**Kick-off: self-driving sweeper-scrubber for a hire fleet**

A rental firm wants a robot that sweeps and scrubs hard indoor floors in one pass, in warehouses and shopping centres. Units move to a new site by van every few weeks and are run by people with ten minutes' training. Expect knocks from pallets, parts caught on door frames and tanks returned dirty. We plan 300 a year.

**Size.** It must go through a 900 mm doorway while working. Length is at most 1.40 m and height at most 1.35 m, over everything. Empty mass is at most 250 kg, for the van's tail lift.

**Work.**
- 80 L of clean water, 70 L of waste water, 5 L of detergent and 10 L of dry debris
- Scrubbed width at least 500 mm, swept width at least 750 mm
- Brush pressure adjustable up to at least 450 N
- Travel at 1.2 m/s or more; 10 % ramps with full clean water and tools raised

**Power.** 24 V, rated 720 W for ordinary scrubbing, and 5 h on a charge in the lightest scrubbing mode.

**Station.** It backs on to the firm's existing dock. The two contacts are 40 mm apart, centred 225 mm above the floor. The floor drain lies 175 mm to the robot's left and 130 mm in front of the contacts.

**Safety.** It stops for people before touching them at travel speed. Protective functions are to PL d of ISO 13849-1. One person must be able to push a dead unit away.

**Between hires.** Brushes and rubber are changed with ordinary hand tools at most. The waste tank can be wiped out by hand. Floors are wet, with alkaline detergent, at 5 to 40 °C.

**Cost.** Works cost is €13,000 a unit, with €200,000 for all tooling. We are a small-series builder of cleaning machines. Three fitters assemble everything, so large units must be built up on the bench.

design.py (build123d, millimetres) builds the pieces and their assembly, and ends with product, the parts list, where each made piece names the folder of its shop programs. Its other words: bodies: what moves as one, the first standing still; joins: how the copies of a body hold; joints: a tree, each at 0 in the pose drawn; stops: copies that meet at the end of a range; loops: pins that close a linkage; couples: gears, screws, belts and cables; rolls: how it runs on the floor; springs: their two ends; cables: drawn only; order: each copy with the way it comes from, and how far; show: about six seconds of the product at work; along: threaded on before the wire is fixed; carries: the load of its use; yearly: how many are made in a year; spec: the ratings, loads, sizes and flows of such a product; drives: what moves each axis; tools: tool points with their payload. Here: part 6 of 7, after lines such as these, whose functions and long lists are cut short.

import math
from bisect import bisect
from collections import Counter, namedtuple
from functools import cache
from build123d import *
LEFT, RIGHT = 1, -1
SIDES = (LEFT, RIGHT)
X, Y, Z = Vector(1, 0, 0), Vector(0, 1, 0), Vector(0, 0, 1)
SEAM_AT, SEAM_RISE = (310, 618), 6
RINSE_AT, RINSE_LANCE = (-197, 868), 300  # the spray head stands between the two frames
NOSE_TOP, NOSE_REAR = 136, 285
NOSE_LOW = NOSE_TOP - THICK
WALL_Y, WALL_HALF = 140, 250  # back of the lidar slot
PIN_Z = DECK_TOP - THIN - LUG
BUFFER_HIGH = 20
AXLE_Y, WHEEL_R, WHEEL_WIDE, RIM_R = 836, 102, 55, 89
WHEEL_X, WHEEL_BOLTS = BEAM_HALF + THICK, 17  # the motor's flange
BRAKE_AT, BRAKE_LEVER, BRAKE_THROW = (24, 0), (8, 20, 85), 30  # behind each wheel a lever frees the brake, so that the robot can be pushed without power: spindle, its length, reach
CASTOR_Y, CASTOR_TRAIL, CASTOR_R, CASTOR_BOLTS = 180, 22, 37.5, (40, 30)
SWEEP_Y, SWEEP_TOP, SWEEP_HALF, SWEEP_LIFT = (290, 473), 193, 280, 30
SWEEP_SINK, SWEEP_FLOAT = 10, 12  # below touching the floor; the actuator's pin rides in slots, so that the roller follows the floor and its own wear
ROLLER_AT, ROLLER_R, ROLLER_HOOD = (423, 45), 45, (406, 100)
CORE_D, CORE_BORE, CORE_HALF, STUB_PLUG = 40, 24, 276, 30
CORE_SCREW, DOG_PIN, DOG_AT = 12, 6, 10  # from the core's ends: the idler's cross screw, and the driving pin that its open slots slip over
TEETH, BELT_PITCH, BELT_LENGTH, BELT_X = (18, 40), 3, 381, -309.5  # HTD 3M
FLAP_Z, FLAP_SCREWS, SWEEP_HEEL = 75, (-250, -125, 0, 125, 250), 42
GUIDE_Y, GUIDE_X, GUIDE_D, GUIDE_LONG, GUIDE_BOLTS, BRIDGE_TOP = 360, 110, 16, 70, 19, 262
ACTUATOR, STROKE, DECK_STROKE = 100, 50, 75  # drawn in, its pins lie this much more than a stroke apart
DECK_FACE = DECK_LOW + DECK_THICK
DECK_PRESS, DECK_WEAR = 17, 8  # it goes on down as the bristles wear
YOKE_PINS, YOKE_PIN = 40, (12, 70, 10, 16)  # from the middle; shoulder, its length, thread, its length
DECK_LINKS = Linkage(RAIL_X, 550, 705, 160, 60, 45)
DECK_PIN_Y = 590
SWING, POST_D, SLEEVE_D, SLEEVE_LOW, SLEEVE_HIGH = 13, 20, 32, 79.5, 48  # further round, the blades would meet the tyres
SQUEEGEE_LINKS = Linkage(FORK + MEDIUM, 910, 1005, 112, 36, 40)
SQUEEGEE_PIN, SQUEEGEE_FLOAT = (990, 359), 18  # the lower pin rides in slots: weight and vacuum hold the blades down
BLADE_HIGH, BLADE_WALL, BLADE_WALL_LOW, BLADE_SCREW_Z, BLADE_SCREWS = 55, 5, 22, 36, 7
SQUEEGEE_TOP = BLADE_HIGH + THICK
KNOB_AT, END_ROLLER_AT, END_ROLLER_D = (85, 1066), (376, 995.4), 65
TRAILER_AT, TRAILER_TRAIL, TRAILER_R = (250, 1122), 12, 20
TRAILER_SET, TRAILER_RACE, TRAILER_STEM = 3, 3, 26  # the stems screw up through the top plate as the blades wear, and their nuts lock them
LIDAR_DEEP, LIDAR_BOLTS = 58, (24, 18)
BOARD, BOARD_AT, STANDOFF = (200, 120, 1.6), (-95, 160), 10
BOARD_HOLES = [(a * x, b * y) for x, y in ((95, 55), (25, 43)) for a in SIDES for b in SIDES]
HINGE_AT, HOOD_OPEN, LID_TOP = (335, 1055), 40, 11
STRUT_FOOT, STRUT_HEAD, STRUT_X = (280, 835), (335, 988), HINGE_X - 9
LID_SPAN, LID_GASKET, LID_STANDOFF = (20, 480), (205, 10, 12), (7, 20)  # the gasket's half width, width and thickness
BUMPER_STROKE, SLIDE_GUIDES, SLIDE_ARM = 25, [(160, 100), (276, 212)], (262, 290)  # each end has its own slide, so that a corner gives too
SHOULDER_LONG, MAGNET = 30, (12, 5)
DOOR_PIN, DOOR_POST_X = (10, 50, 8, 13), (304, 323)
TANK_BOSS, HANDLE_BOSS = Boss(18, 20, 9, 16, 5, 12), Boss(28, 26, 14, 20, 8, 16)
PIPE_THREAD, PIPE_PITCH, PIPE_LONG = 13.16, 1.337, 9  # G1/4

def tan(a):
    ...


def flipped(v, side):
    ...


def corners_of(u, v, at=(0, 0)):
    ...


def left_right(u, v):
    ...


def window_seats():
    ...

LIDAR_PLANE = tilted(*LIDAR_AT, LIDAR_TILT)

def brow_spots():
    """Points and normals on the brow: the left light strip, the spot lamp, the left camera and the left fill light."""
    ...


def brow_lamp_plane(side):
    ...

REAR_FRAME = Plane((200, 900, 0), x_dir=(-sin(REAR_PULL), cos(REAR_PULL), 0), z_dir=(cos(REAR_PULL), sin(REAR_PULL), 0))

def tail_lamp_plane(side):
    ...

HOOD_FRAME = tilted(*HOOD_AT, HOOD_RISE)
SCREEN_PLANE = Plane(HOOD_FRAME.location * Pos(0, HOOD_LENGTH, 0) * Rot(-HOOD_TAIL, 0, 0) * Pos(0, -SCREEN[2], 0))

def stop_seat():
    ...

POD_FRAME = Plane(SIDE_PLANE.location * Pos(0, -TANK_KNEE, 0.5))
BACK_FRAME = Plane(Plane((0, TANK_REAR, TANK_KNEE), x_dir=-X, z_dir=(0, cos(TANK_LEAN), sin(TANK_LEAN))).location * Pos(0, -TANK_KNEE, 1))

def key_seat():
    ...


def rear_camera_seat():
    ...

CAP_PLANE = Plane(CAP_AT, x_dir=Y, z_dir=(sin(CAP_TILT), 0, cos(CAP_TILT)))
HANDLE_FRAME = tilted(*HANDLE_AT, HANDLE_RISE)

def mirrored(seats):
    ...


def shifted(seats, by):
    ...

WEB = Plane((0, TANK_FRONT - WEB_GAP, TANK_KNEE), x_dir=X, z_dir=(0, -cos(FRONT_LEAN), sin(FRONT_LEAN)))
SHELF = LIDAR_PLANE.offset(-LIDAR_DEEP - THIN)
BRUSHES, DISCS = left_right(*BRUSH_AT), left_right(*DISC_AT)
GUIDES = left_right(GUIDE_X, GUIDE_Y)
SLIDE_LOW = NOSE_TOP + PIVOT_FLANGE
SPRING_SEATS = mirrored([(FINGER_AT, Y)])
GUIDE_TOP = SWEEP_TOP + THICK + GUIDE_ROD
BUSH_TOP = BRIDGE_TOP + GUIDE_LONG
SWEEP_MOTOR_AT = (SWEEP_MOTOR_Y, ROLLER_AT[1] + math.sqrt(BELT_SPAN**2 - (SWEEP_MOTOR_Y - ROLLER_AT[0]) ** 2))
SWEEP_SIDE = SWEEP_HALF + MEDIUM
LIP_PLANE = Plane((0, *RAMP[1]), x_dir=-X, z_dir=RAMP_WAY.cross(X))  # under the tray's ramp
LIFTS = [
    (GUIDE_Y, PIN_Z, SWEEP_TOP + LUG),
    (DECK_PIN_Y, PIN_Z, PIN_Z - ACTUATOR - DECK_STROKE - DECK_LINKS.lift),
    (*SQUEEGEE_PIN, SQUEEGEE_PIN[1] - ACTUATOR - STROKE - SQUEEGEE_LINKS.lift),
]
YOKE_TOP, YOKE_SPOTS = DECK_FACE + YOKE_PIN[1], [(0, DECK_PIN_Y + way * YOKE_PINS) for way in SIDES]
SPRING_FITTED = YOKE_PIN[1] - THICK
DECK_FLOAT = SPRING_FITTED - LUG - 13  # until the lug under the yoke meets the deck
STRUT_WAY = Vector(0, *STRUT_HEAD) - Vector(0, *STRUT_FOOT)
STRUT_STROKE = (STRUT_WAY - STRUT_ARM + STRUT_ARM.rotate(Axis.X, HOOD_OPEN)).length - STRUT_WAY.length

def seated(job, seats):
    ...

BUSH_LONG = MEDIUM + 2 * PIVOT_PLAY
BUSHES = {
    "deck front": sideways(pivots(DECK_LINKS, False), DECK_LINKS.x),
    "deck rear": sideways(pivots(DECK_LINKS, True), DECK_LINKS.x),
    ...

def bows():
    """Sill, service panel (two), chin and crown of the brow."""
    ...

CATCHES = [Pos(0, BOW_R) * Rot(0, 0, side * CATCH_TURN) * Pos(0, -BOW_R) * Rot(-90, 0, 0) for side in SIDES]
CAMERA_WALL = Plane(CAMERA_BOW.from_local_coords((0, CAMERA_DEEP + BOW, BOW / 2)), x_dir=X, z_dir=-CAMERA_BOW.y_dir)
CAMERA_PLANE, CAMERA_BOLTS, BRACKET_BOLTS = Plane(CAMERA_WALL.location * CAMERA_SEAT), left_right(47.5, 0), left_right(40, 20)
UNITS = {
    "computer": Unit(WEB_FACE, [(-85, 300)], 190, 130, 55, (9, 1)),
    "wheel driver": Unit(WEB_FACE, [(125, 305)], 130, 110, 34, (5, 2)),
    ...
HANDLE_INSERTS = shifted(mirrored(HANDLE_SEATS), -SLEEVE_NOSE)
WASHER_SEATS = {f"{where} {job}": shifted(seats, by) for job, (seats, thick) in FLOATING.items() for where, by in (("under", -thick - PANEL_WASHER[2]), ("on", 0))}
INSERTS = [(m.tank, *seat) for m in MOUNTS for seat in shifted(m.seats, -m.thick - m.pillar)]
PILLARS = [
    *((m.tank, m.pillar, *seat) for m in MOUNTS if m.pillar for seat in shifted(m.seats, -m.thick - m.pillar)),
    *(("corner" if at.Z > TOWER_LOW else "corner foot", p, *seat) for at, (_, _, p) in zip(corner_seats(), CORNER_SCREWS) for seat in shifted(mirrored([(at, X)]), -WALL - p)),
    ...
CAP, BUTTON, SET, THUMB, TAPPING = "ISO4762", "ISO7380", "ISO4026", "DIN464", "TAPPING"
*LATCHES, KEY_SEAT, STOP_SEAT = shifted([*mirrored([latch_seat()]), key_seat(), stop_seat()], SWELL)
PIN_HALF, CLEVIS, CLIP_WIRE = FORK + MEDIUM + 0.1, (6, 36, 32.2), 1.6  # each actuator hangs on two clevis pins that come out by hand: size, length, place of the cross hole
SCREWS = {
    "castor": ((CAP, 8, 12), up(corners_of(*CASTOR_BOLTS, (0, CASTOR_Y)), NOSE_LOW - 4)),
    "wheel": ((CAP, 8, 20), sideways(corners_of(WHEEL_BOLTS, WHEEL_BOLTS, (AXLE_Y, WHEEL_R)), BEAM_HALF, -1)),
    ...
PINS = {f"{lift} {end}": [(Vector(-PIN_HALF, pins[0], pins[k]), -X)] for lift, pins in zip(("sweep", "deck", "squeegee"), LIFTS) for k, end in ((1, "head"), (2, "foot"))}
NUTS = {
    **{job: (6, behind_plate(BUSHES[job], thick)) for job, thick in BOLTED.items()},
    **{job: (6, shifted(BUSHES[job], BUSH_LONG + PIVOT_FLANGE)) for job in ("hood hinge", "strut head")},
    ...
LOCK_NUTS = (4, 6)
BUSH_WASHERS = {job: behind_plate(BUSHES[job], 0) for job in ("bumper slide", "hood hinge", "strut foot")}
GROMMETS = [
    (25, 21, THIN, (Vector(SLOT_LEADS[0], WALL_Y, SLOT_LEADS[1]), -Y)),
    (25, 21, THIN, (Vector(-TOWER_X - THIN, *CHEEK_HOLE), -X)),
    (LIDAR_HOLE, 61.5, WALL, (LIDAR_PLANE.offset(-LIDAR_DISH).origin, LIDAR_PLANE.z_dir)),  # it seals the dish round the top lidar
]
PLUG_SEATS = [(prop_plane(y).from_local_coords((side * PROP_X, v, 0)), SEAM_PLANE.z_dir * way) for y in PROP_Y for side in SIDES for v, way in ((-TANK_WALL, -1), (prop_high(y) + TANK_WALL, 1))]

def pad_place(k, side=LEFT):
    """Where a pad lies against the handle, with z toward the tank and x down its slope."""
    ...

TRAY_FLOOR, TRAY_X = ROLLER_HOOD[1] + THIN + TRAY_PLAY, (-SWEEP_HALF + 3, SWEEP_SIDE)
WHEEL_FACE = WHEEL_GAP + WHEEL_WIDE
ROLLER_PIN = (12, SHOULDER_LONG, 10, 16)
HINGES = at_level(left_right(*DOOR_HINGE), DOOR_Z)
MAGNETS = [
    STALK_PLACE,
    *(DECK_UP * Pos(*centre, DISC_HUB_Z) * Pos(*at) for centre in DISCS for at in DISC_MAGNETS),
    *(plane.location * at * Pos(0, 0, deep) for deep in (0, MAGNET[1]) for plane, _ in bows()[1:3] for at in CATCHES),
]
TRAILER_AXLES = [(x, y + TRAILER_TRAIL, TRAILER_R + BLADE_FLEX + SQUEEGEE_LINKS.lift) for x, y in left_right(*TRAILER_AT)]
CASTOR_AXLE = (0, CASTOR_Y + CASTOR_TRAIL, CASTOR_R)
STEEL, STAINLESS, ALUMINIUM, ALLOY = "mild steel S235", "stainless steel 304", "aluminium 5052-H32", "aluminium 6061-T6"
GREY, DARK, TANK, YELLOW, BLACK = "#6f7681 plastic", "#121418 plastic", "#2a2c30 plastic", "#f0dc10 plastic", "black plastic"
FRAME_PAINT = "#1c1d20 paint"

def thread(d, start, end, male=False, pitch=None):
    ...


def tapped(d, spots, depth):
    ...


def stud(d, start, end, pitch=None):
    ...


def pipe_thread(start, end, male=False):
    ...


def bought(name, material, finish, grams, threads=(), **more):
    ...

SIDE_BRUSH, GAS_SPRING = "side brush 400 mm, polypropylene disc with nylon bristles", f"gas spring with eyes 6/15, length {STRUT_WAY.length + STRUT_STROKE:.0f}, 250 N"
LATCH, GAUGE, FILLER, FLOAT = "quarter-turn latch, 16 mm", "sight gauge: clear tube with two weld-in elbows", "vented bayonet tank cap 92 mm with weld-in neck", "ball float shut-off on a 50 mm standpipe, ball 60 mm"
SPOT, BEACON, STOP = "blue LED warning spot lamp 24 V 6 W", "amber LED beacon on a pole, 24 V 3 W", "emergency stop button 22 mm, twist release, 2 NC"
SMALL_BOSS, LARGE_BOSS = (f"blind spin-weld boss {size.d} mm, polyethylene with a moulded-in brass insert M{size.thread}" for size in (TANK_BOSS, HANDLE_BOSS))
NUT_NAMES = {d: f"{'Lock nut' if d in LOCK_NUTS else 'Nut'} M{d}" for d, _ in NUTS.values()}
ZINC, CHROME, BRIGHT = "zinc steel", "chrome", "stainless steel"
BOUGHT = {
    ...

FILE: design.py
    "Drain spigot": bought("spin-weld spigot for 38 mm hose", "HDPE", BLACK, 15),
    "Drain hose": bought("scrubber drain hose 38 mm with pinch cuff and cap", "TPE", BLACK, 260),
    "Drain clip": bought("spring clip for 38 mm hose", "PP", BLACK, 20),
    "Water pump": bought("diaphragm pump 24 V 25 W, 2 L/min, IP65", "PP", BLACK, 850),
    "Dosing pump": bought("peristaltic pump 24 V 5 W", "PP", "blue plastic", 180),
    "Water valve": bought("solenoid valve with flow meter, dosing port and two outlets, 24 V 5 W", "PA6", BLACK, 160),
    "Drain valve": bought("motorised ball valve 24 V 4 W, 19 mm bore, with weld-in spigot", "HDPE", "grey plastic", 320),
    "Tank fitting": bought("spin-weld tank fitting G1/4", "HDPE", "white plastic", 5, pipe_thread((0, 0, 5), (0, 0, 5 + PIPE_LONG), True)),
    "Tank vent": bought("weld-in tank vent with float seal", "HDPE", "white plastic", 8),
    "Rinse elbow": bought("weld-in tank elbow G1/4 with a 300 mm lance and all-round spray head", "HDPE", "white plastic", 30, pipe_thread((0, 14, 13), (0, 14 + PIPE_LONG, 13), True)),
    "Level switch": bought("snap-in reed level switch with seal and two leads", "PP", "white plastic", 16),
    "Gauge elbow": bought(GAUGE, "HDPE", "#55585e plastic", 10),
    "Gauge tube": bought(GAUGE, "polyurethane", "#9aa0a6 plastic", 9),
    "Filler neck": bought(FILLER, "HDPE", TANK, 20),
    "Filler cap": bought(FILLER, "PP", YELLOW, 45),
    "Float cage": bought(FLOAT, "HDPE", BLACK, 250),
    "Float ball": bought(FLOAT, "PP", "white plastic", 45),
    "Suction fan": bought("brushless bypass vacuum fan 24 V 400 W, 20 kPa, with its own driver", "aluminium", "aluminium", 2100),
    "Silencer": bought("exhaust silencer with filter, 38 mm", "rubber EPDM", BLACK, 120),
    "Exhaust elbow": bought("pipe elbow 32 x 2", "PP", BLACK, 22),
    "Computer": bought("fanless navigation computer 12 V 40 W, with inertial sensor, 4G and Wi-Fi", "aluminium", "black paint", 1700),
    "Wheel driver": bought("two-axis servo driver 24 V, 2 x 20 A (40 A peak), monitored brake outputs, CAN", "aluminium", "black paint", 520),
    "Brush driver": bought("brushless motor driver 24 V 15 A (25 A peak), CAN", "aluminium", "black paint", 170),
    "Contactor": bought("DC contactor 24 V coil, 100 A, with mirror contact, precharge and terminal cover", "PA6", BLACK, 240),
    "Safety relay": bought("configurable two-channel safety relay 24 V 3 W, PL d, with four safe inputs, safe speed and direction from two encoders, and contactor monitoring", "PA6", YELLOW, 170),
    "Main fuse": bought("fuse 80 A in a covered holder", "PA6", BLACK, 70),
    "Converter": bought("DC converter 24 V to 12 V, 10 A", "aluminium", "aluminium", 280),
    "Distribution block": bought("fused distribution block 24 V 100 A, keyed and switched rail", "PA6", BLACK, 380),
    "Rear hub": bought("sealed CAN input and output module 24 V 6 W, with USB hub and M8 sockets", "PA6", BLACK, 190),
    "Charge socket": bought("charging socket 24 V 50 A, with pilot contact and cap", "PA6", BLACK, 60),
    "Dock contacts": bought("sprung charging contacts 24 V 50 A", "PA6", BLACK, 190),
    "Hose clip": bought("saddle clip for 38 mm hose", "PP", BLACK, 45),
    "Top lidar": bought("3D lidar 12 V 7 W, Ethernet", "aluminium", "#101114 plastic", 265, tapped(4, corners_of(*LIDAR_BOLTS), 7)),
    "Slot lidar": bought("2D safety laser scanner 24 V 4 W, PL d, protective field to 3 m, two safety outputs and Ethernet", "PC", "#101114 plastic", 350, tapped(4, left_right(22, 0), 10)),
    "Depth camera": bought("stereo depth camera 5 V 3 W, USB", "aluminium", "#101114 plastic", 115, tapped(4, left_right(47.5, 0), 8)),
    "Camera": bought("colour camera module 5 V 1 W, 16 mm", "PC", "#3b4048 plastic", 9),
    "Ultrasonic sensor": bought("ultrasonic sensor 12 V, 16 mm", "ABS", BLACK, 7),
    "Fill light": bought("white LED lamp 24 V 1 W, 16 mm", "PC", "#c9ccd2 plastic", 5),
    "Bump switch": bought("fail-safe inductive proximity sensor 24 V, PL d, two safety outputs, off beyond 3 mm, IP67", "PA6", BLACK, 30),
    "Brow light": bought("LED light strip 24 V 2 W, 84 mm", "PC", "#fff3dc plastic", 14),
    "Tail light": bought("LED light strip 24 V 2 W, 200 mm", "PC", "#e4e6ea plastic", 24),
    "Spot lamp": bought(SPOT, "aluminium", "black paint", 260, stud(10, 0, -14)),
    "Spot lens": bought(SPOT, "PC", "#3f6bff plastic", 11),
    "Beacon pole": bought(BEACON, "aluminium", "black paint", 190),
    "Beacon lens": bought(BEACON, "PC", "#e8820c plastic", 30),
    "Touch screen": bought("touch screen 12 V 5 W, 200 x 88", "glass", "#0b0c10 plastic", 340),
    "Stop button": bought(STOP, "PA6", "#d0161b plastic", 40, stud(22, 0, -18, 1.5)),
    "Stop button collar": bought(STOP, "PA6", YELLOW, 2),
    "Stop button nut": bought("panel nut M22 x 1.5", "PA6", BLACK, 3, [thread(22, (0, 0, 0), (0, 0, 6), pitch=1.5)]),
    "Key switch": bought("two-pole key switch 16 mm, 24 V 2 A", "zinc", "blackened steel", 35, stud(16, 0, -12, 1)),
    "Latch": bought(LATCH, "PA6", YELLOW, 5, stud(16, 0, -12, 1)),
    "Latch spindle": bought(LATCH, "zinc", YELLOW, 8, [thread(4, (0, 0, -15), (0, 0, -7))]),
    "Latch cam": bought("cranked latch cam, 42 mm", ZINC, ZINC, 19),
    "Panel nut": bought("panel nut M16 x 1", "brass", "nickel", 4, [thread(16, (0, 0, 0), (0, 0, 4), pitch=1)]),
    "Gas spring tube": bought(GAS_SPRING, "steel", "black paint", 60),
    "Gas spring rod": bought(GAS_SPRING, "steel", CHROME, 35),
    "Rubber buffer": bought("rubber buffer mount 16 x 20 M5, stud 8 mm and tapped hole", "rubber NR", "black rubber", 11, [*stud(5, 0, -8), thread(5, (0, 0, BUFFER_HIGH), (0, 0, BUFFER_HIGH - 9))]),
    "Tank boss": bought(SMALL_BOSS, "HDPE", TANK, 4),
    "Weld plug": bought("spin-weld plug 12 x 22, polyethylene", "HDPE", TANK, 2),
    "Tank insert": bought(SMALL_BOSS, "brass", "brass", 6, tapped(TANK_BOSS.thread, [(0, 0)], -TANK_BOSS.deep)),
    "Handle boss": bought(LARGE_BOSS, "HDPE", TANK, 12),
    "Handle insert": bought(LARGE_BOSS, "brass", "brass", 19, tapped(HANDLE_BOSS.thread, [(0, 0)], -HANDLE_BOSS.deep)),
    **{
        name: bought(f"shoulder screw {d} x {long}, M{size}, ISO 7379", STAINLESS, "blackened steel", grams, stud(size, 0, -deep))
        for name, (d, long, size, deep), grams in (("Door pin", DOOR_PIN, 44), ("Roller pin", ROLLER_PIN, 52), ("Yoke pin", YOKE_PIN, 86))
    },
    **{f"Grommet {hole}": bought(f"rubber grommet for a {hole} mm hole, {hole} x {bore}, {panel} mm panel", "rubber EPDM", "black rubber", round(hole / 10), flexible=True) for hole, bore, panel, _ in GROMMETS},
    "Edge trim": bought("rubber edge trim for 5 mm plate", "rubber EPDM", "black rubber", 8, flexible=True),
    "Hood seal": bought("self-adhesive gutter seal with lip, 33 wide, cut to 430", "rubber EPDM", "black rubber", 55, flexible=True),
    "Lid standoff": bought("blind self-clinching standoff M5 x 20", STAINLESS, BRIGHT, 6, [thread(5, (0, 0, LID_STANDOFF[1]), (0, 0, LID_STANDOFF[1] - 10))]),
    "Strut stud": {"bought": "STUD M6x20"},
    "Driving pin": {"bought": f"ISO2338 {DOG_PIN}x{CORE_D}"},
    "Clevis pin": bought("clevis pin ISO2341 B 6 x 36, with cross hole, zinc-plated", ZINC, ZINC, 9),
    "R-clip": bought("R-clip 1.6 mm, for 6 to 8 mm pin, DIN11024, stainless A2", STAINLESS, BRIGHT, 1, flexible=True),
    "Thumb screw M5x10": bought("knurled thumb screw M5 x 10, DIN 464", STAINLESS, "blackened steel", 15, stud(5, 0, -10)),
    "Weld nut": bought("weld nut M5, DIN 929", "steel", FRAME_PAINT, 2, tapped(5, [(0, 0)], 4)),
    "Large washer": bought("large washer ISO7093 M8, 24 x 2", STAINLESS, BRIGHT, 6),
    "Washer M6": bought("large washer ISO7093 M6, 18 x 1.6", STAINLESS, BRIGHT, 3),
    "Panel washer": bought("mudguard washer M5, 20 x 1.5", STAINLESS, "#6f7681 paint", 3),
    "Board standoff": {"bought": f"STANDOFF M3x{STANDOFF}"},
    "Post insert": {"bought": "INSERT M5x8"},
    "Magnet": {"bought": "MAGNET 12x5"},
    **{name: {"bought": f"{'ISO10511' if d in LOCK_NUTS else 'ISO4032'} M{d}"} for d, name in NUT_NAMES.items()},
    "Stem nut": {"bought": "ISO4032 M8", "finish": "blackened steel"},
    "Lamp nut": {"bought": "ISO4035 M10"},
    **{f"Pillar {n}": bought(f"male-female hexagon standoff M5 x {n} + 8", ZINC, ZINC, round(0.4 * n), [*stud(5, 0, -8), thread(5, (0, 0, n), (0, 0, n - min(n - 1.5, 12)))]) for _, n, _, _ in PILLARS},
}


def screw_size(standard, d, length):
    return f"{'' if standard == TAPPING else 'M'}{d}x{length}"


def screw_name(kind):
    return {CAP: "Cap", BUTTON: "Button", SET: "Set", THUMB: "Thumb", TAPPING: "Tapping"}[kind[0]] + " screw " + screw_size(*kind)


def numbered(rows):
    """The names of copies, counted piece by piece, by their jobs; rows are (job, piece)."""
    count, jobs = Counter(), {}
    for job, piece in rows:
        count[piece] += 1
        jobs.setdefault(job, []).append(f"{piece}-{count[piece]}")
    return jobs


SCREW = numbered((job, screw_name(kind)) for job, (kind, seats) in SCREWS.items() for _ in seats)
BUSH = numbered((job, "Pivot bush") for job, seats in BUSHES.items() for _ in seats)
NUT = numbered((job, NUT_NAMES[d]) for job, (d, seats) in NUTS.items() for _ in seats)
BOSS, INSERT = (numbered((tank, piece) for tank, _, _ in INSERTS) for piece in ("Tank boss", "Tank insert"))
PILLAR = numbered((job, f"Pillar {length}") for job, length, _, _ in PILLARS)
WASHER = numbered((job, piece) for piece, jobs in (("Panel washer", WASHER_SEATS), ("Washer M6", BUSH_WASHERS)) for job, seats in jobs.items() for _ in seats)


def one(*pieces, k=1):
    return [f"{piece}-{k}" for piece in pieces]


def two(*pieces, start=1):
    return [f"{piece}-{k}" for piece in pieces for k in (start, start + 1)]


def every(piece, count):
    return [f"{piece}-{k + 1}" for k in range(count)]


def screws(*jobs):
    return [name for job in jobs for name in SCREW[job]]


def half(names, k):
    """The left (1) or right (2) half of a list of copies."""
    return names[(k - 1) * len(names) // 2 : k * len(names) // 2]


def pivoted(job):
    return BUSH[job] + SCREW.get(job, []) + NUT.get(job, [])


def pinned(job):
    return one("Clevis pin", "R-clip", k=list(PINS).index(job) + 1)


HANDS = (("left", 1, LEFT), ("right", 2, RIGHT))
LINK_NAMES = [f"{hand} {level}" for hand in ("left", "right") for level in ("lower", "upper")]
TRAY_SHEETS, TRAY_ENDS = one("Tray ramp", "Tray wall", "Tray ridge", "Tray shelf"), one("Tray end", "Tray front")
TRAY_FITTINGS = [*one("Tray lip", "Lip strap", "Lip bar"), *screws("tray lip"), *PILLAR["tray"], *NUT["tray"], "Rubber buffer-5"]
WELD_NUTS, YOKE_LUGS = every("Weld nut", len(FLAP_SCREWS)), every("Lug", 7)[4:]
WELD_PLUGS = every("Weld plug", len(PLUG_SEATS))
DISC_HOLDERS, PANEL_HOLDERS, BOW_HOLDERS = (every("Magnet", len(MAGNETS))[a:b] for a, b in ((1, 7), (7, 11), (11, 15)))
BODIES = {
    "frame": one("Nose plate"),  # with float ball, filler cap and hatch, which come off or move
    "bumper": [*one("Bumper"), *two("Bumper slide", "Spring finger"), *every("Rubber buffer", 4), *PILLAR["bumper"], *screws("bumper")],
    "castor": one("Castor fork"),
    "castor wheel": one("Castor wheel"),
    "sweep pin": pinned("sweep foot"),
    "sweep actuator": one("Actuator"),
    "sweep rod": one("Actuator rod"),
    "sweep unit": [
        *one("Sweep cover", "Roller hood", "Tray rail", "Idler lug", "Idler end", "Drive end", "Sweep flap", "Flap strap", "Roller motor", "Belt", "Guard band", "Guard plate", "Guard skid"),
        *two("Bearing housing", "Bearing outer ring", "Guide rod", "Large washer", "Rod doubler", "Sweep lug"), *WELD_NUTS,
        *screws("sweep flap", "idler end", "roller bearing", "sweep motor", "guard", "rod foot", "rod head"), *PILLAR["guard"],
    ],
    "roller": [*one("Roller brush", "Idler stub", "Drive stub", "Driving pin", "Large pulley"), *two("Bearing inner ring"), *screws("roller core", "large pulley")],
    "roller motor": [*one("Roller motor shaft", "Small pulley"), *screws("small pulley")],
    "tray": TRAY_SHEETS + TRAY_ENDS + TRAY_FITTINGS,
    "deck": [  # its springs are seated on the plate and under the yoke
        *one("Deck plate"), *two("Deck rim", "Splash skirt", "Skirt strap", "Deck post", "Disc motor", "Deck nozzle", "Yoke pin", "Deck spring"),
        *screws("disc motor", "splash skirt"), *pivoted("deck rear"), *NUT["yoke"],
    ],
    "deck pin": [*one("Deck yoke"), *YOKE_LUGS, *pinned("deck foot")],
    "deck actuator": one("Deck actuator"),
    "deck rod": one("Deck actuator rod"),
    "swing arm": [*one("Swing sleeve", "Swing web"), *two("Swing bush", "Swing cheek"), *pivoted("squeegee front"), *pinned("squeegee head")],
    "squeegee": [
        *one("Carrier plate", "Squeegee top", "Squeegee rear wall", "Squeegee front wall", "Rear blade", "Front blade", "Rear strap", "Front strap", "Hose stub", "Hose elbow"),
        *two("Carrier cheek", "Trailing stem", "Stem nut", "Star knob", "Roller pin"), *screws("rear blade", "front blade"), *pivoted("squeegee rear"),
    ],
    "squeegee pin": pinned("squeegee foot"),
    "squeegee actuator": one("Actuator", k=2),
    "squeegee rod": one("Actuator rod", k=2),
    "hood": [
        *one("Lid", "Lid gasket", "Strut stud", "Hood", "Hood top", "Hood grip", "Touch screen", "Stop button", "Stop button collar", "Stop button nut"),
        *every("Lid standoff", 4), *PILLAR["hood"], *screws("hood"), *pivoted("strut head"),
    ],
    "strut": one("Gas spring tube"),
    "strut rod": one("Gas spring rod"),
    **{f"{unit.lower()} {name} link": one(f"{unit} link", k=k) for unit in ("Deck", "Squeegee") for k, name in enumerate(LINK_NAMES, 1)},
}
for hand, k, _ in HANDS:
    BODIES |= {
        f"{hand} wheel": one("Wheel rotor", "Tyre", k=k),
        f"{hand} brake lever": [*one("Brake spindle", "Brake lever", k=k), *half(SCREW["brake lever"], k)],
        f"{hand} side brush": [*one("Side brush shaft", "Side brush hub", "Side brush disc", "Bristles", k=k), *half(SCREW["side hub"], k), *half(SCREW["side brush"], k)],
        f"{hand} disc": [*one("Disc shaft", "Disc hub", "Scrub disc", "Clutch plate", k=k), *half(SCREW["disc hub"], k), *half(SCREW["disc"], k), *half(DISC_HOLDERS, k)],
        f"{hand} end roller": one("End roller", k=k),
        f"{hand} trailing fork": one("Trailing fork", k=k),
        f"{hand} trailing wheel": one("Trailing wheel", k=k),
        f"{hand} door": [*one(f"{hand.title()} door"), *one("Door sleeve", "Door arm", "Door tail", "Latch", "Panel nut", k=k)],
        f"{hand} latch": [*one("Latch spindle", "Latch cam", k=k), *half(SCREW["latch"], k)],
    }


def joined(how, base, copies):
    return [[copy, base, how] for copy in copies]


def paired(how, bases, copies):
    return [[copy, base, how] for base, copy in zip(bases, copies)]


# Steel and aluminium are MIG welded, stainless sheet is TIG welded, and the tanks' spout, neck, baffles, bosses and fittings are hot-plate, extrusion or spin welded.
JOINS = [
    *joined("weld", "Nose plate-1", [*two("Side plate", "Gusset", "Door post"), "Bulkhead-1"]),
    *paired("weld", two("Door post"), two("Door knuckle")),
    *paired("weld", two("Bumper slide"), two("Spring finger")),
    *joined("weld", "Slot wall-1", two("Gusset")),
    *joined("weld", "Bulkhead-1", two("Gusset")),
    *(j for side in two("Side plate") for j in joined("weld", side, [*one("Bulkhead", "Guide bridge", "Axle beam", "Battery tray"), *every("Cross member", 3)])),
    *joined("weld", "Cross member-1", two("Lug")),
    *joined("weld", "Cross member-2", two("Lug", start=3)),
    *joined("weld", "Axle beam-1", [*two("Motor plate"), *one("Swing post", "Swing stop")]),
    *(j for cheek in two("Tower cheek") for j in joined("weld", cheek, one("Tower web", "Lidar shelf"))),
    *joined("weld", "Sweep cover-1", [*one("Roller hood", "Tray rail", "Idler lug", "Drive end"), *two("Rod doubler", "Sweep lug"), *WELD_NUTS]),
    *joined("weld", "Roller hood-1", one("Drive end")),
    *(j for end in TRAY_ENDS for j in joined("weld", end, TRAY_SHEETS)),
    *joined("weld", "Tray ramp-1", one("Tray wall", "Lip bar")),
    *joined("weld", "Deck plate-1", two("Deck rim", "Deck post")),
    *joined("weld", "Deck yoke-1", YOKE_LUGS),
    *paired("weld", two("Door sleeve") * 2, two("Door arm", "Door tail")),
    *joined("weld", "Swing sleeve-1", two("Swing cheek")),
    *joined("weld", "Swing web-1", [*two("Swing cheek"), "Swing sleeve-1"]),
    *joined("weld", "Carrier plate-1", two("Carrier cheek")),
    *joined("weld", "Squeegee top-1", one("Squeegee rear wall", "Squeegee front wall", "Hose stub")),
    *joined("weld", "Spout-1", one("Clean tank", "Filler neck")),
    *joined("weld", "Clean tank-1", [*two("Tank fitting", "Gauge elbow"), "Tank vent-1", *BOSS["clean"]]),
    *joined("weld", "Waste tank-1", [*one("Rinse elbow", "Float cage", "Inlet elbow", "Drain valve", "Drain spigot"), *BOSS["waste"], *every("Handle boss", 4)]),
    *joined("weld", "Guard plate-1", one("Guard band", "Guard skid")),
    *joined("weld", "Guard band-1", one("Guard skid")),
    *paired("weld", one("Front baffle", "Rear baffle"), one("Front baffle", "Rear baffle", k=2)),
    *joined("weld", "Waste tank-1", WELD_PLUGS),
    *paired("weld", [frame for frame in two("Front baffle", "Rear baffle") for _ in SIDES], WELD_PLUGS),
    *paired("snap", one("Clean tank", "Waste tank", "Handle"), [*two("Level switch"), "Beacon pole-1"]),
    *paired("snap", ["Slot wall-1", "Tower cheek-2", "Brow-1"], two("Grommet 25") + one("Grommet 72")),
    *joined("press", "Lid-1", [*every("Lid standoff", 4), "Strut stud-1"]),  # clinched
    *joined("press", "Swing sleeve-1", two("Swing bush")),
    *joined("press", "Drive stub-1", one("Driving pin")),
    *joined("press", "Battery-1", one("Battery plug")),
    *joined("press", "Tower web-1", every("Board standoff", len(BOARD_HOLES))),
    *paired("press", two("Slot post") + one("Idler stub", "Drive stub"), two("Post guard", "Bearing inner ring")),
    *paired("press", one("Inlet elbow", "Hose stub", "Suction fan", "Silencer"), one("Suction hose", "Hose elbow", "Silencer", "Exhaust elbow")),
    *paired("press", one("Drain spigot", "Detergent filler"), one("Drain hose", "Filler elbow")),
    *paired("glue", one("Cowl", "Sill", "Camera wall"), ["Slot roof-1", "Front bow-1", "Front bow-3"]),
    *joined("glue", "Service panel-1", [*PANEL_HOLDERS, "Camera window-1"]),
    *joined("glue", "Camera wall-1", two("Panel post")),
    *paired("press", two("Panel post"), two("Post insert")),  # heat set
    *joined("glue", "Slot wall-1", two("Slot cheek")),
    *(j for k in (1, 2) for j in joined("glue", f"Front bow-{k + 1}", half(BOW_HOLDERS, k)) + joined("glue", f"Disc hub-{k}", half(DISC_HOLDERS, k))),
    *paired("magnet", BOW_HOLDERS, PANEL_HOLDERS),
    *(j for k in (1, 2) for j in joined("magnet", f"Clutch plate-{k}", half(DISC_HOLDERS, k))),
    *joined("glue", "Brow-1", [*one("Chin bow", "Crown bow"), *two("Brow light", "Camera", "Fill light")]),
    *joined("glue", "Left pod-1", ["Camera-3", *two("Ultrasonic sensor")]),
    *joined("glue", "Right pod-1", ["Camera-4", *two("Ultrasonic sensor", start=3)]),
    *joined("glue", "Console-1", ["Camera-5"]),
    *joined("glue", "Back panel-1", two("Ultrasonic sensor", start=5)),
    *paired("glue", one("Left skirt", "Right skirt", "Left door", "Right door", "Left rear cover", "Right rear cover"), two("Skirt block", "Door arm", "Tail light")),
    *joined("glue", "Hood-1", one("Hood top", "Hood grip", "Touch screen")),  # the top lies on tape that peels off, over the hood's screws
    *joined("glue", "Hatch stalk-1", one("Hatch", "Magnet")),
    *paired("glue", one("Lid", "Suction fan", "Tower web", "Brow"), one("Lid gasket", "Fan gasket", "Web gasket", "Hood seal")),
    ["Magnet-1", "Tower cheek-1", "magnet"],
    ["Detergent canister-1", "Nose plate-1", "rests"],  # boxed in by gussets, slot wall and bulkhead
]


def joint(name, on_body, moves, at, axis, span=None, kind="hinge", **more):
    return {"name": name, "type": kind, "on": on_body, "moves": moves, "at": list(at), "axis": list(axis), **({"range": span} if span else {}), **more}


def loop(a, b, at):
    return {"between": [a, b], "at": list(at), "axis": list(X)}


def drive(name, by, rated, peak, speed, brake=False):
    return {"joint": name, "by": by, "rated": rated, "peak": peak, "speed": speed, "brake": brake}


JOINTS = [
    joint("castor swivel", "frame", "castor", (0, CASTOR_Y, NOSE_LOW - 13), Z),
    joint("castor wheel", "castor", "castor wheel", CASTOR_AXLE, X),
    joint("bumper", "frame", "bumper", (0, SLIDE_GUIDES[0][1], SLIDE_LOW), Y, [0, BUMPER_STROKE], "slide"),
    joint("sweep guide", "frame", "sweep unit", (*GUIDES[0], BRIDGE_TOP), Z, [-SWEEP_SINK, SWEEP_LIFT], "slide"),
    joint("sweep actuator", "frame", "sweep actuator", (0, GUIDE_Y, PIN_Z), X),
    joint("sweep lift", "sweep actuator", "sweep rod", (0, GUIDE_Y, PIN_Z), Z, [-SWEEP_SINK, SWEEP_LIFT], "slide", after={"sweep float": 0}),
    joint("sweep float", "sweep unit", "sweep pin", (0, GUIDE_Y, LIFTS[0][2]), -Z, [0, SWEEP_FLOAT], "slide", holds_by="load", after={"sweep lift": -SWEEP_SINK}),  # the floor moves it
    joint("roller motor", "sweep unit", "roller motor", (BELT_X, *SWEEP_MOTOR_AT), -X),
    joint("roller", "sweep unit", "roller", (0, *ROLLER_AT), -X),
    joint("tray", "sweep unit", "tray", (0, ROLLER_AT[0], TRAY_FLOOR), X, [0, 2 * SWEEP_SIDE], "slide", comes_out=True, after={"left latch": 90, "left door": 90}),
    joint("squeegee swing", "frame", "swing arm", (0, AXLE_Y, SLEEVE_LOW + SLEEVE_HIGH / 2), Z, [-SWING, SWING]),
    joint("hood", "frame", "hood", (0, *HINGE_AT), X, [0, HOOD_OPEN], holds_by=one("Gas spring rod", "Gas spring tube")),  # the gas holds it open, its weight holds it shut
    joint("strut", "frame", "strut", (STRUT_X, *STRUT_FOOT), X),
    joint("strut rod", "strut", "strut rod", (STRUT_X, *STRUT_FOOT), STRUT_WAY.normalized(), [0, STRUT_STROKE], "slide"),
]
LOOPS = [loop("strut rod", "hood", (STRUT_X, *STRUT_HEAD)), loop("sweep rod", "sweep pin", (0, GUIDE_Y, LIFTS[0][2]))]
DRIVES = [drive("sweep lift", one("Actuator", "Actuator rod"), 750, 900, 15, True), drive("roller motor", one("Roller motor", "Roller motor shaft"), 0.53, 1.4, 10800)]
DECK_TRAVEL, FLOATS = DECK_LINKS.lift + DECK_PRESS + DECK_WEAR, {"deck": "deck float", "squeegee": "squeegee float.slide"}
for unit, base, links, (y, head, foot), travel in (("deck", "frame", DECK_LINKS, LIFTS[1], DECK_TRAVEL), ("squeegee", "swing arm", SQUEEGEE_LINKS, LIFTS[2], STROKE)):
    arms = [f"{unit} {name} link" for name in LINK_NAMES]
    fronts, rears = ([at for at, _ in shifted(seated(job, BUSHES[job]), BUSH_LONG / 2)] for job in (f"{unit} front", f"{unit} rear"))
    JOINTS += [joint(arm, base, arm, at, X) for arm, at in zip(arms, fronts)]
    JOINTS += [
        joint(f"{unit} level", arms[0], unit, rears[0], X),
        joint(f"{unit} actuator", base, f"{unit} actuator", (0, y, head), X),
        joint(f"{unit} lift", f"{unit} actuator", f"{unit} rod", (0, y, head), Z, [-travel, 0], "slide", after={FLOATS[unit]: 0}),  # in the air it hangs at the end of its float
    ]
    LOOPS += [*(loop(arm, unit, at) for arm, at in zip(arms[1:], rears[1:])), loop(f"{unit} rod", f"{unit} pin", (0, y, foot + links.lift))]
    DRIVES += [drive(f"{unit} lift", BODIES[f"{unit} actuator"] + BODIES[f"{unit} rod"], 750, 900, 15, True)]
JOINTS += [  # the floor moves these two
    joint("deck float", "deck", "deck pin", (0, DECK_PIN_Y, YOKE_TOP + DECK_LINKS.lift), Z, [-DECK_FLOAT, 0], "slide", holds_by="load", after={"deck lift": -DECK_TRAVEL}),
    joint(
        "squeegee float", "squeegee", "squeegee pin", (0, SQUEEGEE_PIN[0], LIFTS[2][2] + SQUEEGEE_LINKS.lift), Z, [-SQUEEGEE_FLOAT, 0], "turn-slide",
        about=list(X), holds_by="load", after={"squeegee lift": -STROKE},
    ),
]
for hand, k, side in HANDS:
    JOINTS += [
        joint(f"{hand} wheel", "frame", f"{hand} wheel", (side * (WHEEL_X + WHEEL_FACE / 2), AXLE_Y, WHEEL_R), X),
        joint(f"{hand} brake release", "frame", f"{hand} brake lever", (side * WHEEL_X, AXLE_Y + BRAKE_AT[0], WHEEL_R), X, [-BRAKE_THROW, BRAKE_THROW], holds_by=one("Brake spindle", "Wheel stator", k=k)),
        joint(f"{hand} side brush", "frame", f"{hand} side brush", (*BRUSHES[k - 1], NOSE_TOP), -Z * side),
        joint(f"{hand} disc", "deck", f"{hand} disc", (*DISCS[k - 1], DECK_FACE + DECK_LINKS.lift), -Z * side),
        joint(f"{hand} end roller", "squeegee", f"{hand} end roller", (*left_right(*END_ROLLER_AT)[k - 1], SQUEEGEE_TOP + SQUEEGEE_LINKS.lift + SHOULDER_LONG / 2), Z),
        joint(f"{hand} trailing swivel", "squeegee", f"{hand} trailing fork", (*left_right(*TRAILER_AT)[k - 1], BLADE_HIGH + SQUEEGEE_LINKS.lift - TRAILER_SET - TRAILER_RACE), Z),
        joint(f"{hand} trailing wheel", f"{hand} trailing fork", f"{hand} trailing wheel", TRAILER_AXLES[k - 1], X),
        joint(f"{hand} door", "frame", f"{hand} door", HINGES[k - 1].position, -Z * side, [0, 90], after={f"{hand} latch": 90}),
        joint(f"{hand} latch", f"{hand} door", f"{hand} latch", *LATCHES[k - 1], [0, 90], holds_by=one("Latch spindle", "Latch", k=k)),
    ]
    DRIVES += [
        drive(f"{hand} wheel", one("Wheel stator", "Wheel rotor", k=k), 30, 60, 790, True),
        drive(f"{hand} side brush", one("Side brush motor", "Side brush shaft", k=k), 2.7, 5.5, 660),
        drive(f"{hand} disc", one("Disc motor", "Disc shaft", k=k), 10, 17, 1620),
    ]

STOPS = [
    *({"joint": "bumper", "at": at, "between": ["Bumper slide-1", BUSH["bumper slide"][0]]} for at in (0, BUMPER_STROKE)),
    *({"joint": "sweep float", "at": at, "between": ["Sweep lug-1", pinned("sweep foot")[0]]} for at in (0, SWEEP_FLOAT)),
    {"joint": "sweep lift", "at": SWEEP_LIFT, "between": ["Sweep cover-1", "Side plate-1"]},
    {"joint": "tray", "at": 0, "between": ["Tray front-1", "Idler end-1"]},
    {"joint": "squeegee swing", "at": -SWING, "between": ["Swing cheek-1", "Swing stop-1"]},
    {"joint": "squeegee swing", "at": SWING, "between": ["Swing cheek-2", "Swing stop-1"]},
    {"joint": "deck float", "at": 0, "between": ["Deck yoke-1", "Yoke pin-1"]},
    {"joint": "deck float", "at": -DECK_FLOAT, "between": [YOKE_LUGS[2], "Deck plate-1"]},
    *({"joint": "squeegee float.slide", "at": at, "between": [pinned("squeegee foot")[0], "Carrier cheek-1"]} for at in (0, -SQUEEGEE_FLOAT)),
    {"joint": "hood", "at": 0, "between": ["Lid gasket-1", "Waste tank-1"]},
    {"joint": "hood", "at": HOOD_OPEN, "between": ["Gas spring rod-1", "Gas spring tube-1"]},
    *({"joint": f"{hand} door", "at": 0, "between": [f"{hand.title()} door-1", "Nose plate-1"]} for hand, _, _ in HANDS),
    *({"joint": f"{hand} door", "at": 90, "between": [f"Door tail-{k}", f"Door post-{k}"]} for hand, k, _ in HANDS),
]
SPRINGS = [
    {"copy": copy, "from": ["deck", [*at, DECK_FACE + DECK_LINKS.lift]], "to": ["deck pin", [*at, DECK_FACE + DECK_LINKS.lift + SPRING_FITTED]]}
    for copy, at in zip(two("Deck spring"), YOKE_SPOTS)
]
SPRINGS += [{"copy": copy, "from": ["frame", [*at, BUSH_TOP]], "to": ["sweep unit", [*at, GUIDE_TOP]]} for copy, at in zip(two("Sweep spring"), GUIDES)]
SPRINGS += [{"copy": copy, "from": ["bumper", list(at)], "to": ["frame", [at.X, WALL_Y, at.Z]]} for copy, (at, _) in zip(two("Bumper spring"), SPRING_SEATS)]


# ---- Order of assembly
def put(copies, way=Z, travel=1200):
    return [{"put": [copies] if isinstance(copies, str) else copies, "from": list(way), "travel": travel}]


def led(copies, *moves):
    """Brought in by several straight moves, listed from its place outward."""
    return [{"put": [copies] if isinstance(copies, str) else copies, "path": [list(move) for move in moves]}]


def along_axes(copies, seats, travel):
    """A step for each direction among the seats."""
    ways = {}
    for copy, (_, axis) in zip(copies, seats):
        ways.setdefault(tuple(round(c, 5) for c in axis), []).append(copy)
    return [step for way, names in ways.items() for step in put(names, way, travel)]


def fasten(*jobs):
    return [step for job in jobs for step in along_axes(SCREW[job], SCREWS[job][1], SCREWS[job][0][2] + 6)]


def stand(job):
    return along_axes(PILLAR[job], [p[2:] for p in PILLARS if p[0] == job], 14)


def washers(job):
    return along_axes(WASHER[job], WASHER_SEATS[job], 12)


def lock(job):
    return along_axes(NUT[job], NUTS[job][1], 12) if job in NUTS else []


def pin(job):
    return fasten(job) + lock(job)


def hang(job, *way_in):
    clevis, clip = pinned(job)
    return led(clevis, -X * (CLEVIS[1] + 12), *way_in) + put(clip, Y, 20)


def pivot(job):
    """Between the squeegee's cheeks the nuts come in first, from behind."""
    bushes = along_axes(WASHER.get(job, []), [(0, Z)] * 2, 30) + along_axes(BUSH[job], BUSHES[job], 25)
    return bushes + (put(NUT[job], Y, 40) + fasten(job) if job.startswith("squeegee") else pin(job) if job in SCREWS else lock(job))


def outward(copies, travel=400):
    return put(half(copies, 1), X, travel) + put(half(copies, 2), -X, travel)


def group(name, *steps):
    return [{"group": name, "steps": [step for some in steps for step in some]}]


def mount(copies, job, travel=500):
    return put(copies, UNITS[job].plane.z_dir, travel) + fasten(job)


def holders(k):
    return along_axes(half(BOW_HOLDERS, k), [(0, -Plane(bows()[k][0].location * at).z_dir) for at in CATCHES], 30)


def bosses(bodies, threads, seats):
    return [step for *unit, (_, axis) in zip(bodies, threads, seats) for step in put(unit, axis, 30)]


def inserts(tank):
    return bosses(BOSS[tank], INSERT[tank], [seat for which, *seat in INSERTS if which == tank]) + stand(tank)


def baffles(piece, n, run):
    """Each half comes down through the manhole, moves out to its wall and is pushed forward under its holes; the one seam inside lies below the manhole."""
    back = Vector(0, run, run * tan(SEAM_RISE + 1))
    return [step for _, k, side in HANDS for step in led(f"{piece}-{k}", back, -X * side * 137, MANHOLE_WAY)] + along_axes(half(WELD_PLUGS, n), half(PLUG_SEATS, n), 30)


FORWARD, MANHOLE_WAY = -Y, Z * 500
ORDER = [
    # chassis
    *group("sweep hanger", put("Cross member-1"), put(two("Lug"), -Z, 60)),
    *group("deck hanger", put("Cross member-2"), put(two("Lug", start=3), -Z, 60)),
    *group("axle", put("Axle beam-1"), put("Swing post-1", -Z, 120), put("Swing stop-1", Y, 60), outward(two("Motor plate"), 40)),
    *put("Nose plate-1"), *put(two("Side plate")), *put("Bulkhead-1"), *put(two("Gusset")), *put("Slot wall-1"), *put("@axle", -Z, 300),
    *put(one("Guide bridge", "Battery tray")), *put("@sweep hanger"), *put("@deck hanger"), *put("Cross member-3"), *put(two("Door post")), *put(two("Door knuckle")),
    *put("Grommet 25-1", FORWARD, 20), *({"put": [trim], "in_place": "opened"} for trim in two("Edge trim")),
    # running gear and side brush drives
    *(step for _, k, side in HANDS for step in put(one("Wheel stator", "Wheel rotor", "Tyre", "Brake spindle", k=k), X * side, 100)), *fasten("wheel"),
    *along_axes(two("Brake lever"), SCREWS["brake lever"][1], 20), *(step for _, k, side in HANDS for step in led(half(SCREW["brake lever"], k), -X * side * 14, -Z * 150)),
    *put(one("Castor plate", "Castor fork", "Castor wheel"), -Z, 200), *fasten("castor"),
    *(step for _, k, side in HANDS for step in led(one("Side brush motor", "Side brush shaft", k=k), Z * 24, X * side * 200)), *fasten("side motor"),
    *put(two("Side brush hub"), -Z, 200), *fasten("side hub"),
    # water
    *put("Detergent canister-1"), *mount("Dosing pump-1", "dosing pump"), *mount("Water valve-1", "valve"),
    # sweep unit
    *led(two("Linear bush"), Z * 4, Y * 120, -Z * 400), *fasten("guide"),
    *group("drive stub", put("Drive stub-1"), put("Driving pin-1", Z, 50)),
    *group("roller", put("Roller brush-1"), outward(["Idler stub-1", "@drive stub"], 50), fasten("roller core")),
    *(step for _, k, side in HANDS for step in group(f"bearing {k}", put(one("Bearing housing", k=k)), put(one("Bearing inner ring", "Bearing outer ring", k=k), -X * side, 20))),
    *group("guard", put("Guard plate-1"), put("Guard band-1", X, 60), put("Guard skid-1", -Z, 30)),
    *group(
        "sweep unit", put("Sweep cover-1"), put("Roller hood-1", -Z, 200), put("Tray rail-1", -Z, 30), put(WELD_NUTS, FORWARD, 20), outward(one("Idler lug", "Drive end"), 30),
        put(two("Sweep lug", "Rod doubler"), Z, 60), put(two("Guide rod"), Z, 40), fasten("rod foot"), put("Sweep flap-1", Y, 30), put("Flap strap-1", Y, 30), fasten("sweep flap"),
        put("@roller", -Z, 120), put("Idler end-1", X, 40), fasten("idler end"), outward(["@bearing 1", "@bearing 2"], 60), fasten("roller bearing"),
        led(one("Roller motor", "Roller motor shaft"), X * 40, Y * 100), fasten("sweep motor"),
        put("Small pulley-1", -X, 40), fasten("small pulley"), put("Large pulley-1", -X, 40), fasten("large pulley"), [{"put": ["Belt-1"], "in_place": "wound"}],
        put(PILLAR["guard"], -X, 70), put("@guard", -X, 70), fasten("guard"),
    ),
    *led(one("Actuator", "Actuator rod"), -Z * 14, FORWARD * 70, Z * 400), *hang("sweep head", -Z * 20, FORWARD * 400),
    *put("@sweep unit", -Z, 400), *put(two("Sweep spring"), Z, 200), *put(two("Large washer"), Z, 200), *fasten("rod head"), *hang("sweep foot"),
    *put(one("Deck actuator", "Deck actuator rod"), -Z, 500), *hang("deck head", -Z * 500),
    *group(
        "tray", put("Tray front-1"), *(put(sheet, -X, 600) for sheet in TRAY_SHEETS), put("Lip bar-1", -X, 600), put("Tray end-1", -X, 40),
        put("Tray lip-1", LIP_PLANE.z_dir, 20), put("Lip strap-1", LIP_PLANE.z_dir, 20), fasten("tray lip"), stand("tray"), lock("tray"), put("Rubber buffer-5", X, 20),
    ),
    *put("@tray", X, 700),
    # front fittings and bumper
    *put("Slot lidar-1"), *fasten("slot lidar"), *put(two("Slot post")), *fasten("slot post"), *put(two("Post guard")), *put(two("Slot cheek"), FORWARD, 200),
    *(step for _, k, _ in HANDS for step in group(f"slide {k}", put(one("Bumper slide", k=k)), put(one("Spring finger", k=k), Z, 30), put(one("Bumper spring", k=k), Y, 90), put(half(BUSH["bumper slide"], k), -Z, 20))),
    *put(["@slide 1", "@slide 2"], FORWARD, 250), *put(WASHER["bumper slide"], Z, 30), *fasten("bumper slide"),
    *put(two("Bump switch"), Z, 60), *fasten("bump switch"), *stand("bumper"), *put(every("Rubber buffer", 4)),
    *led("Bumper-1", Z * 100, FORWARD * 400), *fasten("bumper"),
    # scrub deck
    *group("yoke", put("Deck yoke-1"), put(YOKE_LUGS[:2], Z, 40), put(YOKE_LUGS[2], -Z, 40)),
    *group(
        "deck", put("Deck plate-1"), put(two("Deck rim"), -Z, 60), put(two("Deck post"), Z, 60), put(two("Deck nozzle"), Z, 30),
        put(two("Deck spring"), Z, 80), put("@yoke", Z, 80), put(two("Yoke pin"), Z, 100), lock("yoke"),
        *(put(one("Disc motor", "Disc shaft", k=k), Z, 250) for _, k, _ in HANDS), fasten("disc motor"), put(two("Disc hub"), -Z, 60), led(SCREW["disc hub"], Y * 45, -Z * 100),
        put(DISC_HOLDERS, -Z, 20), fasten("disc"), *(put(one("Scrub disc", "Clutch plate", k=k), -Z, 100) for _, k, _ in HANDS),
        outward(two("Splash skirt")), outward(two("Skirt strap")), fasten("splash skirt"),
    ),
    *put("@deck", -Z, 400), *hang("deck foot"),
    *outward(every("Deck link", 4), 200), *pivot("deck front"), *pivot("deck rear"),
    *stand("pump plate"), *outward(two("Pump plate"), 60), *fasten("pump plate"), *outward(two("Water pump"), 200), *fasten("solution pump", "rinse pump"),
    # tanks and battery
    *group(
        "clean tank", put("Clean tank-1"), put("Spout-1", Z, 200), put(one("Filler neck", "Filler cap"), CAP_PLANE.z_dir, 60), inserts("clean"),
        put(two("Tank fitting"), -Z, 40), put(two("Strainer"), -Z, 20), put(one("Level switch", "Tank vent"), Y, 100), put([*two("Gauge elbow"), "Gauge tube-1"], X, 40), put("Flap-1", X, 30), fasten("flap"),
    ),
    *put("Tank floor-1"), *put("@clean tank"), *led(SCREW["clean tank"], -Z * 50, Y * 600),
    *group(
        "waste tank", put("Waste tank-1"), inserts("waste"), bosses(every("Handle boss", 4), every("Handle insert", 4), HANDLE_INSERTS),
        put(one("Drain valve", "Drain spigot"), Y, 160), put("Level switch-2", Y, 100), put("Rear hub-1", Y, 60), fasten("hub"),
        baffles("Front baffle", 1, 80), led(one("Float cage", "Float ball"), -WEB.z_dir * 14, (0, 200, 45), MANHOLE_WAY), led("Inlet elbow-1", FORWARD * 180, MANHOLE_WAY), baffles("Rear baffle", 2, 30),
        put("Rinse elbow-1", Y, RINSE_LANCE + 60), put("Rinse valve-1", -Z, 20),
    ),
    *put("@waste tank"),
    *put("Battery-1", Y, 400), *fasten("battery"), *put("Battery plug-1", Y, 100),
    # squeegee
    *group("carrier", put("Carrier plate-1"), put(two("Carrier cheek"), Z, 60)),
    *group(
        "squeegee arm", put("Swing sleeve-1"), put("Swing web-1", Y, 40), outward(two("Swing cheek"), 40), put("Swing bush-1", Z, 30), put("Swing bush-2", -Z, 30),
        put(one("Actuator", "Actuator rod", k=2), Y, 100), hang("squeegee head"), outward(every("Squeegee link", 4), 40), pivot("squeegee front"),
        put("@carrier", -Z, 150), pivot("squeegee rear"), hang("squeegee foot"),
    ),
    *put("@squeegee arm", -Z, 400), *put("Large washer-3", -Z, 100), *fasten("swing"),
    *group(
        "squeegee", put("Squeegee top-1"), put(one("Squeegee rear wall", "Squeegee front wall"), -Z, 60), put("Hose stub-1", Z, 40),
        put(one("Rear blade", "Front blade"), -Z, 80), put(one("Rear strap", "Front strap"), -Z, 80), fasten("rear blade", "front blade"),
        *(put(one("Trailing stem", "Trailing fork", "Trailing wheel", k=k), -Z, 80) for _, k, _ in HANDS), put(two("Stem nut"), Z, 40), put(two("End roller"), Z, 40), put(two("Roller pin"), Z, 60), put("Hose elbow-1", Z, 60),
    ),
    # tower and electrics
    *group("fan", put("Suction fan-1"), put("Silencer-1", -X, 30), put("Exhaust elbow-1", -X, 30)),
    *group(
        "tower", put("Tower web-1"), outward(two("Tower cheek"), 40), put("Lidar shelf-1", SHELF.z_dir, 200), put(every("Board standoff", len(BOARD_HOLES)), -WEB.z_dir, 30), put("Grommet 25-2", -X, 20),
        stand("corner"), lock("corner"), put("Top lidar-1", SHELF.z_dir, 100), led(SCREW["top lidar"], -SHELF.z_dir * 14, -Z * 60, FORWARD * 400), put("@fan", (FORWARD - Z * 0.1).normalized(), 300), fasten("fan"), put(one("Fan gasket", "Web gasket"), -WEB.z_dir, 30),
        put("Control board-1", WEB.z_dir, 300), fasten("board"), mount("Computer-1", "computer"), mount("Wheel driver-1", "wheel driver"), mount(every("Brush driver", 3), "brush driver"),
        mount(two("Contactor"), "contactor"), mount("Safety relay-1", "relay"), mount("Main fuse-1", "fuse"), mount("Converter-1", "converter"), mount("Distribution block-1", "bus"),
        mount("Detergent filler-1", "filler", 60), lock("filler"), put("Filler elbow-1", -X, 15),
    ),
    *put("@tower", FORWARD, 600), *put(two("Tower shim"), FORWARD, 150), *fasten("tower", "tank stay"), *stand("corner foot"),
    # back, handle and pods
    *(step for hand, k, side in HANDS for step in group(f"{hand} rear cover", put(f"{hand.title()} rear cover-1"), put(one("Tail light", k=k), tail_lamp_plane(side).z_dir, 30))),
    *washers("under rear cover"), *(step for hand, _, side in HANDS for step in put(f"@{hand} rear cover", flipped(REAR_FRAME.z_dir, side), 400)), *washers("on rear cover"), *fasten("rear cover"),
    *group("console", put("Console-1"), put("Key switch-1", key_seat()[1], 30), put("Panel nut-3", -key_seat()[1], 60), put("Camera-5", rear_camera_seat()[1], 30)),
    *put("@console", BACK_FRAME.z_dir, 200), *fasten("console"),
    *(step for n, end in enumerate(("Front", "Rear")) for _, k, side in HANDS for step in put(f"{end} handle pad-{k}", -pad_place(n, side).z_dir, 20)),
    *group("handle", put("Handle-1"), put(one("Beacon pole", "Beacon lens"), Z, 100)),
    *put("@handle", HANDLE_FRAME.y_dir, 400), *along_axes(every("Handle sleeve", 4), HANDLE_INSERTS, 40), *fasten("handle", "handle vent"),
    *(step for hand, k, side in HANDS for step in group(f"{hand} pod", put(f"{hand.title()} pod-1"), put([f"Camera-{k + 2}", *two("Ultrasonic sensor", start=2 * k - 1)], flipped(POD_FRAME.z_dir, side), 30))),
    *(step for hand, _, side in HANDS for step in put(f"@{hand} pod", flipped(POD_FRAME.z_dir, side), 150)), *fasten("pod"),
    # the back panel follows once every lead is plugged into the rear hub
    *group("back panel", put("Back panel-1"), mount("Dock contacts-1", "dock", 60), mount("Charge socket-1", "socket", 60), mount("Drain clip-1", "drain clip", 60), put(two("Ultrasonic sensor", start=5), Y, 30)),
    *washers("under back panel"), *put("@back panel", Y, 300), *washers("on back panel"), *fasten("back panel"), *put("Suction hose-1", Y, 300), *mount("Hose clip-1", "clip", 200), *put("Drain hose-1", Y, 300),
    # lid and hood
    *group("lid", put("Lid-1"), put([*every("Lid standoff", 4), "Lid gasket-1"], -HOOD_FRAME.z_dir, 40), put("Strut stud-1", X, 30), stand("hood")), *put("@lid", HOOD_FRAME.z_dir, 300), *pivot("hood hinge"),
    *led(one("Gas spring tube", "Gas spring rod"), -X * 30, -Z * 40, FORWARD * 400), *pivot("strut foot"), *pivot("strut head"),
    *group("hood", put("Hood-1"), put(one("Hood grip", "Touch screen"), SCREEN_PLANE.z_dir, 40), put(one("Stop button", "Stop button collar"), stop_seat()[1], 80), put("Stop button nut-1", -stop_seat()[1], 120)),
    *put("@hood", HOOD_FRAME.z_dir, 300), *fasten("hood"), *put("Hood top-1", stop_seat()[1], 150),
    # front band, corners, doors and skirts
    *group("cowl", put("Cowl-1"), put("Slot roof-1", Y, 200)), *put("@cowl", FORWARD, 300), *fasten("slot roof"),
    *group("sill", put("Sill-1"), put("Front bow-1", Y, 150)), *put("@sill", FORWARD, 300), *fasten("sill"),
    *group("lower bow", put("Front bow-2"), holders(1)),
    *group(
        "camera bow", put("Front bow-3"), holders(2), put("Camera wall-1", Z, 40), put("Camera bracket-1", -CAMERA_WALL.z_dir, 40), pin("camera bracket"),
        put("Depth camera-1", CAMERA_PLANE.y_dir, 60), fasten("depth camera"), put(two("Panel post"), CAMERA_WALL.z_dir, 30), along_axes(two("Post insert"), window_seats(), 15),
    ),
    *put("@lower bow", FORWARD, 300), *put("@camera bow", FORWARD, 300), *fasten("panel bows"),
    *group("service panel", put("Service panel-1"), put([*PANEL_HOLDERS, "Camera window-1"], Y, 30)), *led("@service panel", FORWARD * 13.5, (0, -15, 15), FORWARD * 300), *fasten("service panel"),
    *group(
        "brow", put("Brow-1"), put("Chin bow-1", bows()[3][0].y_dir, 400), put("Crown bow-1", Y - Z, 300), fasten("brow top"),
        along_axes(two("Brow light"), [(0, brow_lamp_plane(side).z_dir) for side in SIDES], 30),
        along_axes(two("Camera", "Fill light"), mirrored([brow_spots()[2]]) + mirrored([brow_spots()[3]]), 30),
        put(one("Spot lamp", "Spot lens"), brow_spots()[1][1], 60), put("Lamp nut-1", -brow_spots()[1][1], 40), put("Grommet 72-1", LIDAR_PLANE.z_dir, 20), put("Hood seal-1", -Z, 20),
    ),
    *put("@brow", LIDAR_PLANE.z_dir, 400), *fasten("brow"),
    *outward(one("Left lower corner", "Right lower corner")), *outward(one("Left upper corner", "Right upper corner")), *fasten("corner"),
    *group("hatch", put("Hatch-1"), put("Hatch stalk-1", -X, 30), put("Magnet-1", -X, 20)), *put("@hatch", X, 150),
    *(step for hand, k, _ in HANDS for step in group(f"{hand} hinge", put(one("Door sleeve", k=k)), put(one("Door arm", "Door tail", k=k), Z, 40))),
    *(
        step for hand, k, side in HANDS for step in group(
            f"{hand} door", put(f"{hand.title()} door-1"), put(one("Latch", "Latch spindle", k=k), LATCHES[k - 1][1], 30),
            put(one("Panel nut", k=k), -LATCHES[k - 1][1], 30), put(one("Latch cam", k=k), -LATCHES[k - 1][1], 30), put(half(SCREW["latch"], k), -LATCHES[k - 1][1], 20),
        )
    ),
    *outward(["@left hinge", "@right hinge"]), *put(two("Door pin"), Z, 60), *outward(["@left door", "@right door"]),
    *(step for hand, k, side in HANDS for step in group(f"{hand} skirt", put(f"{hand.title()} skirt-1"), put(one("Skirt block", k=k), -X * side, 60))),
    *outward(["@left skirt", "@right skirt"]), *fasten("skirt", "skirt foot"),
    *(step for _, k, _ in HANDS for step in put(one("Side brush disc", "Bristles", k=k), -Z, 200)), *fasten("side brush"),
    *led("@squeegee", -Z * 2, Y * 300), *led(two("Star knob"), Z * 20, Y * 200),
]
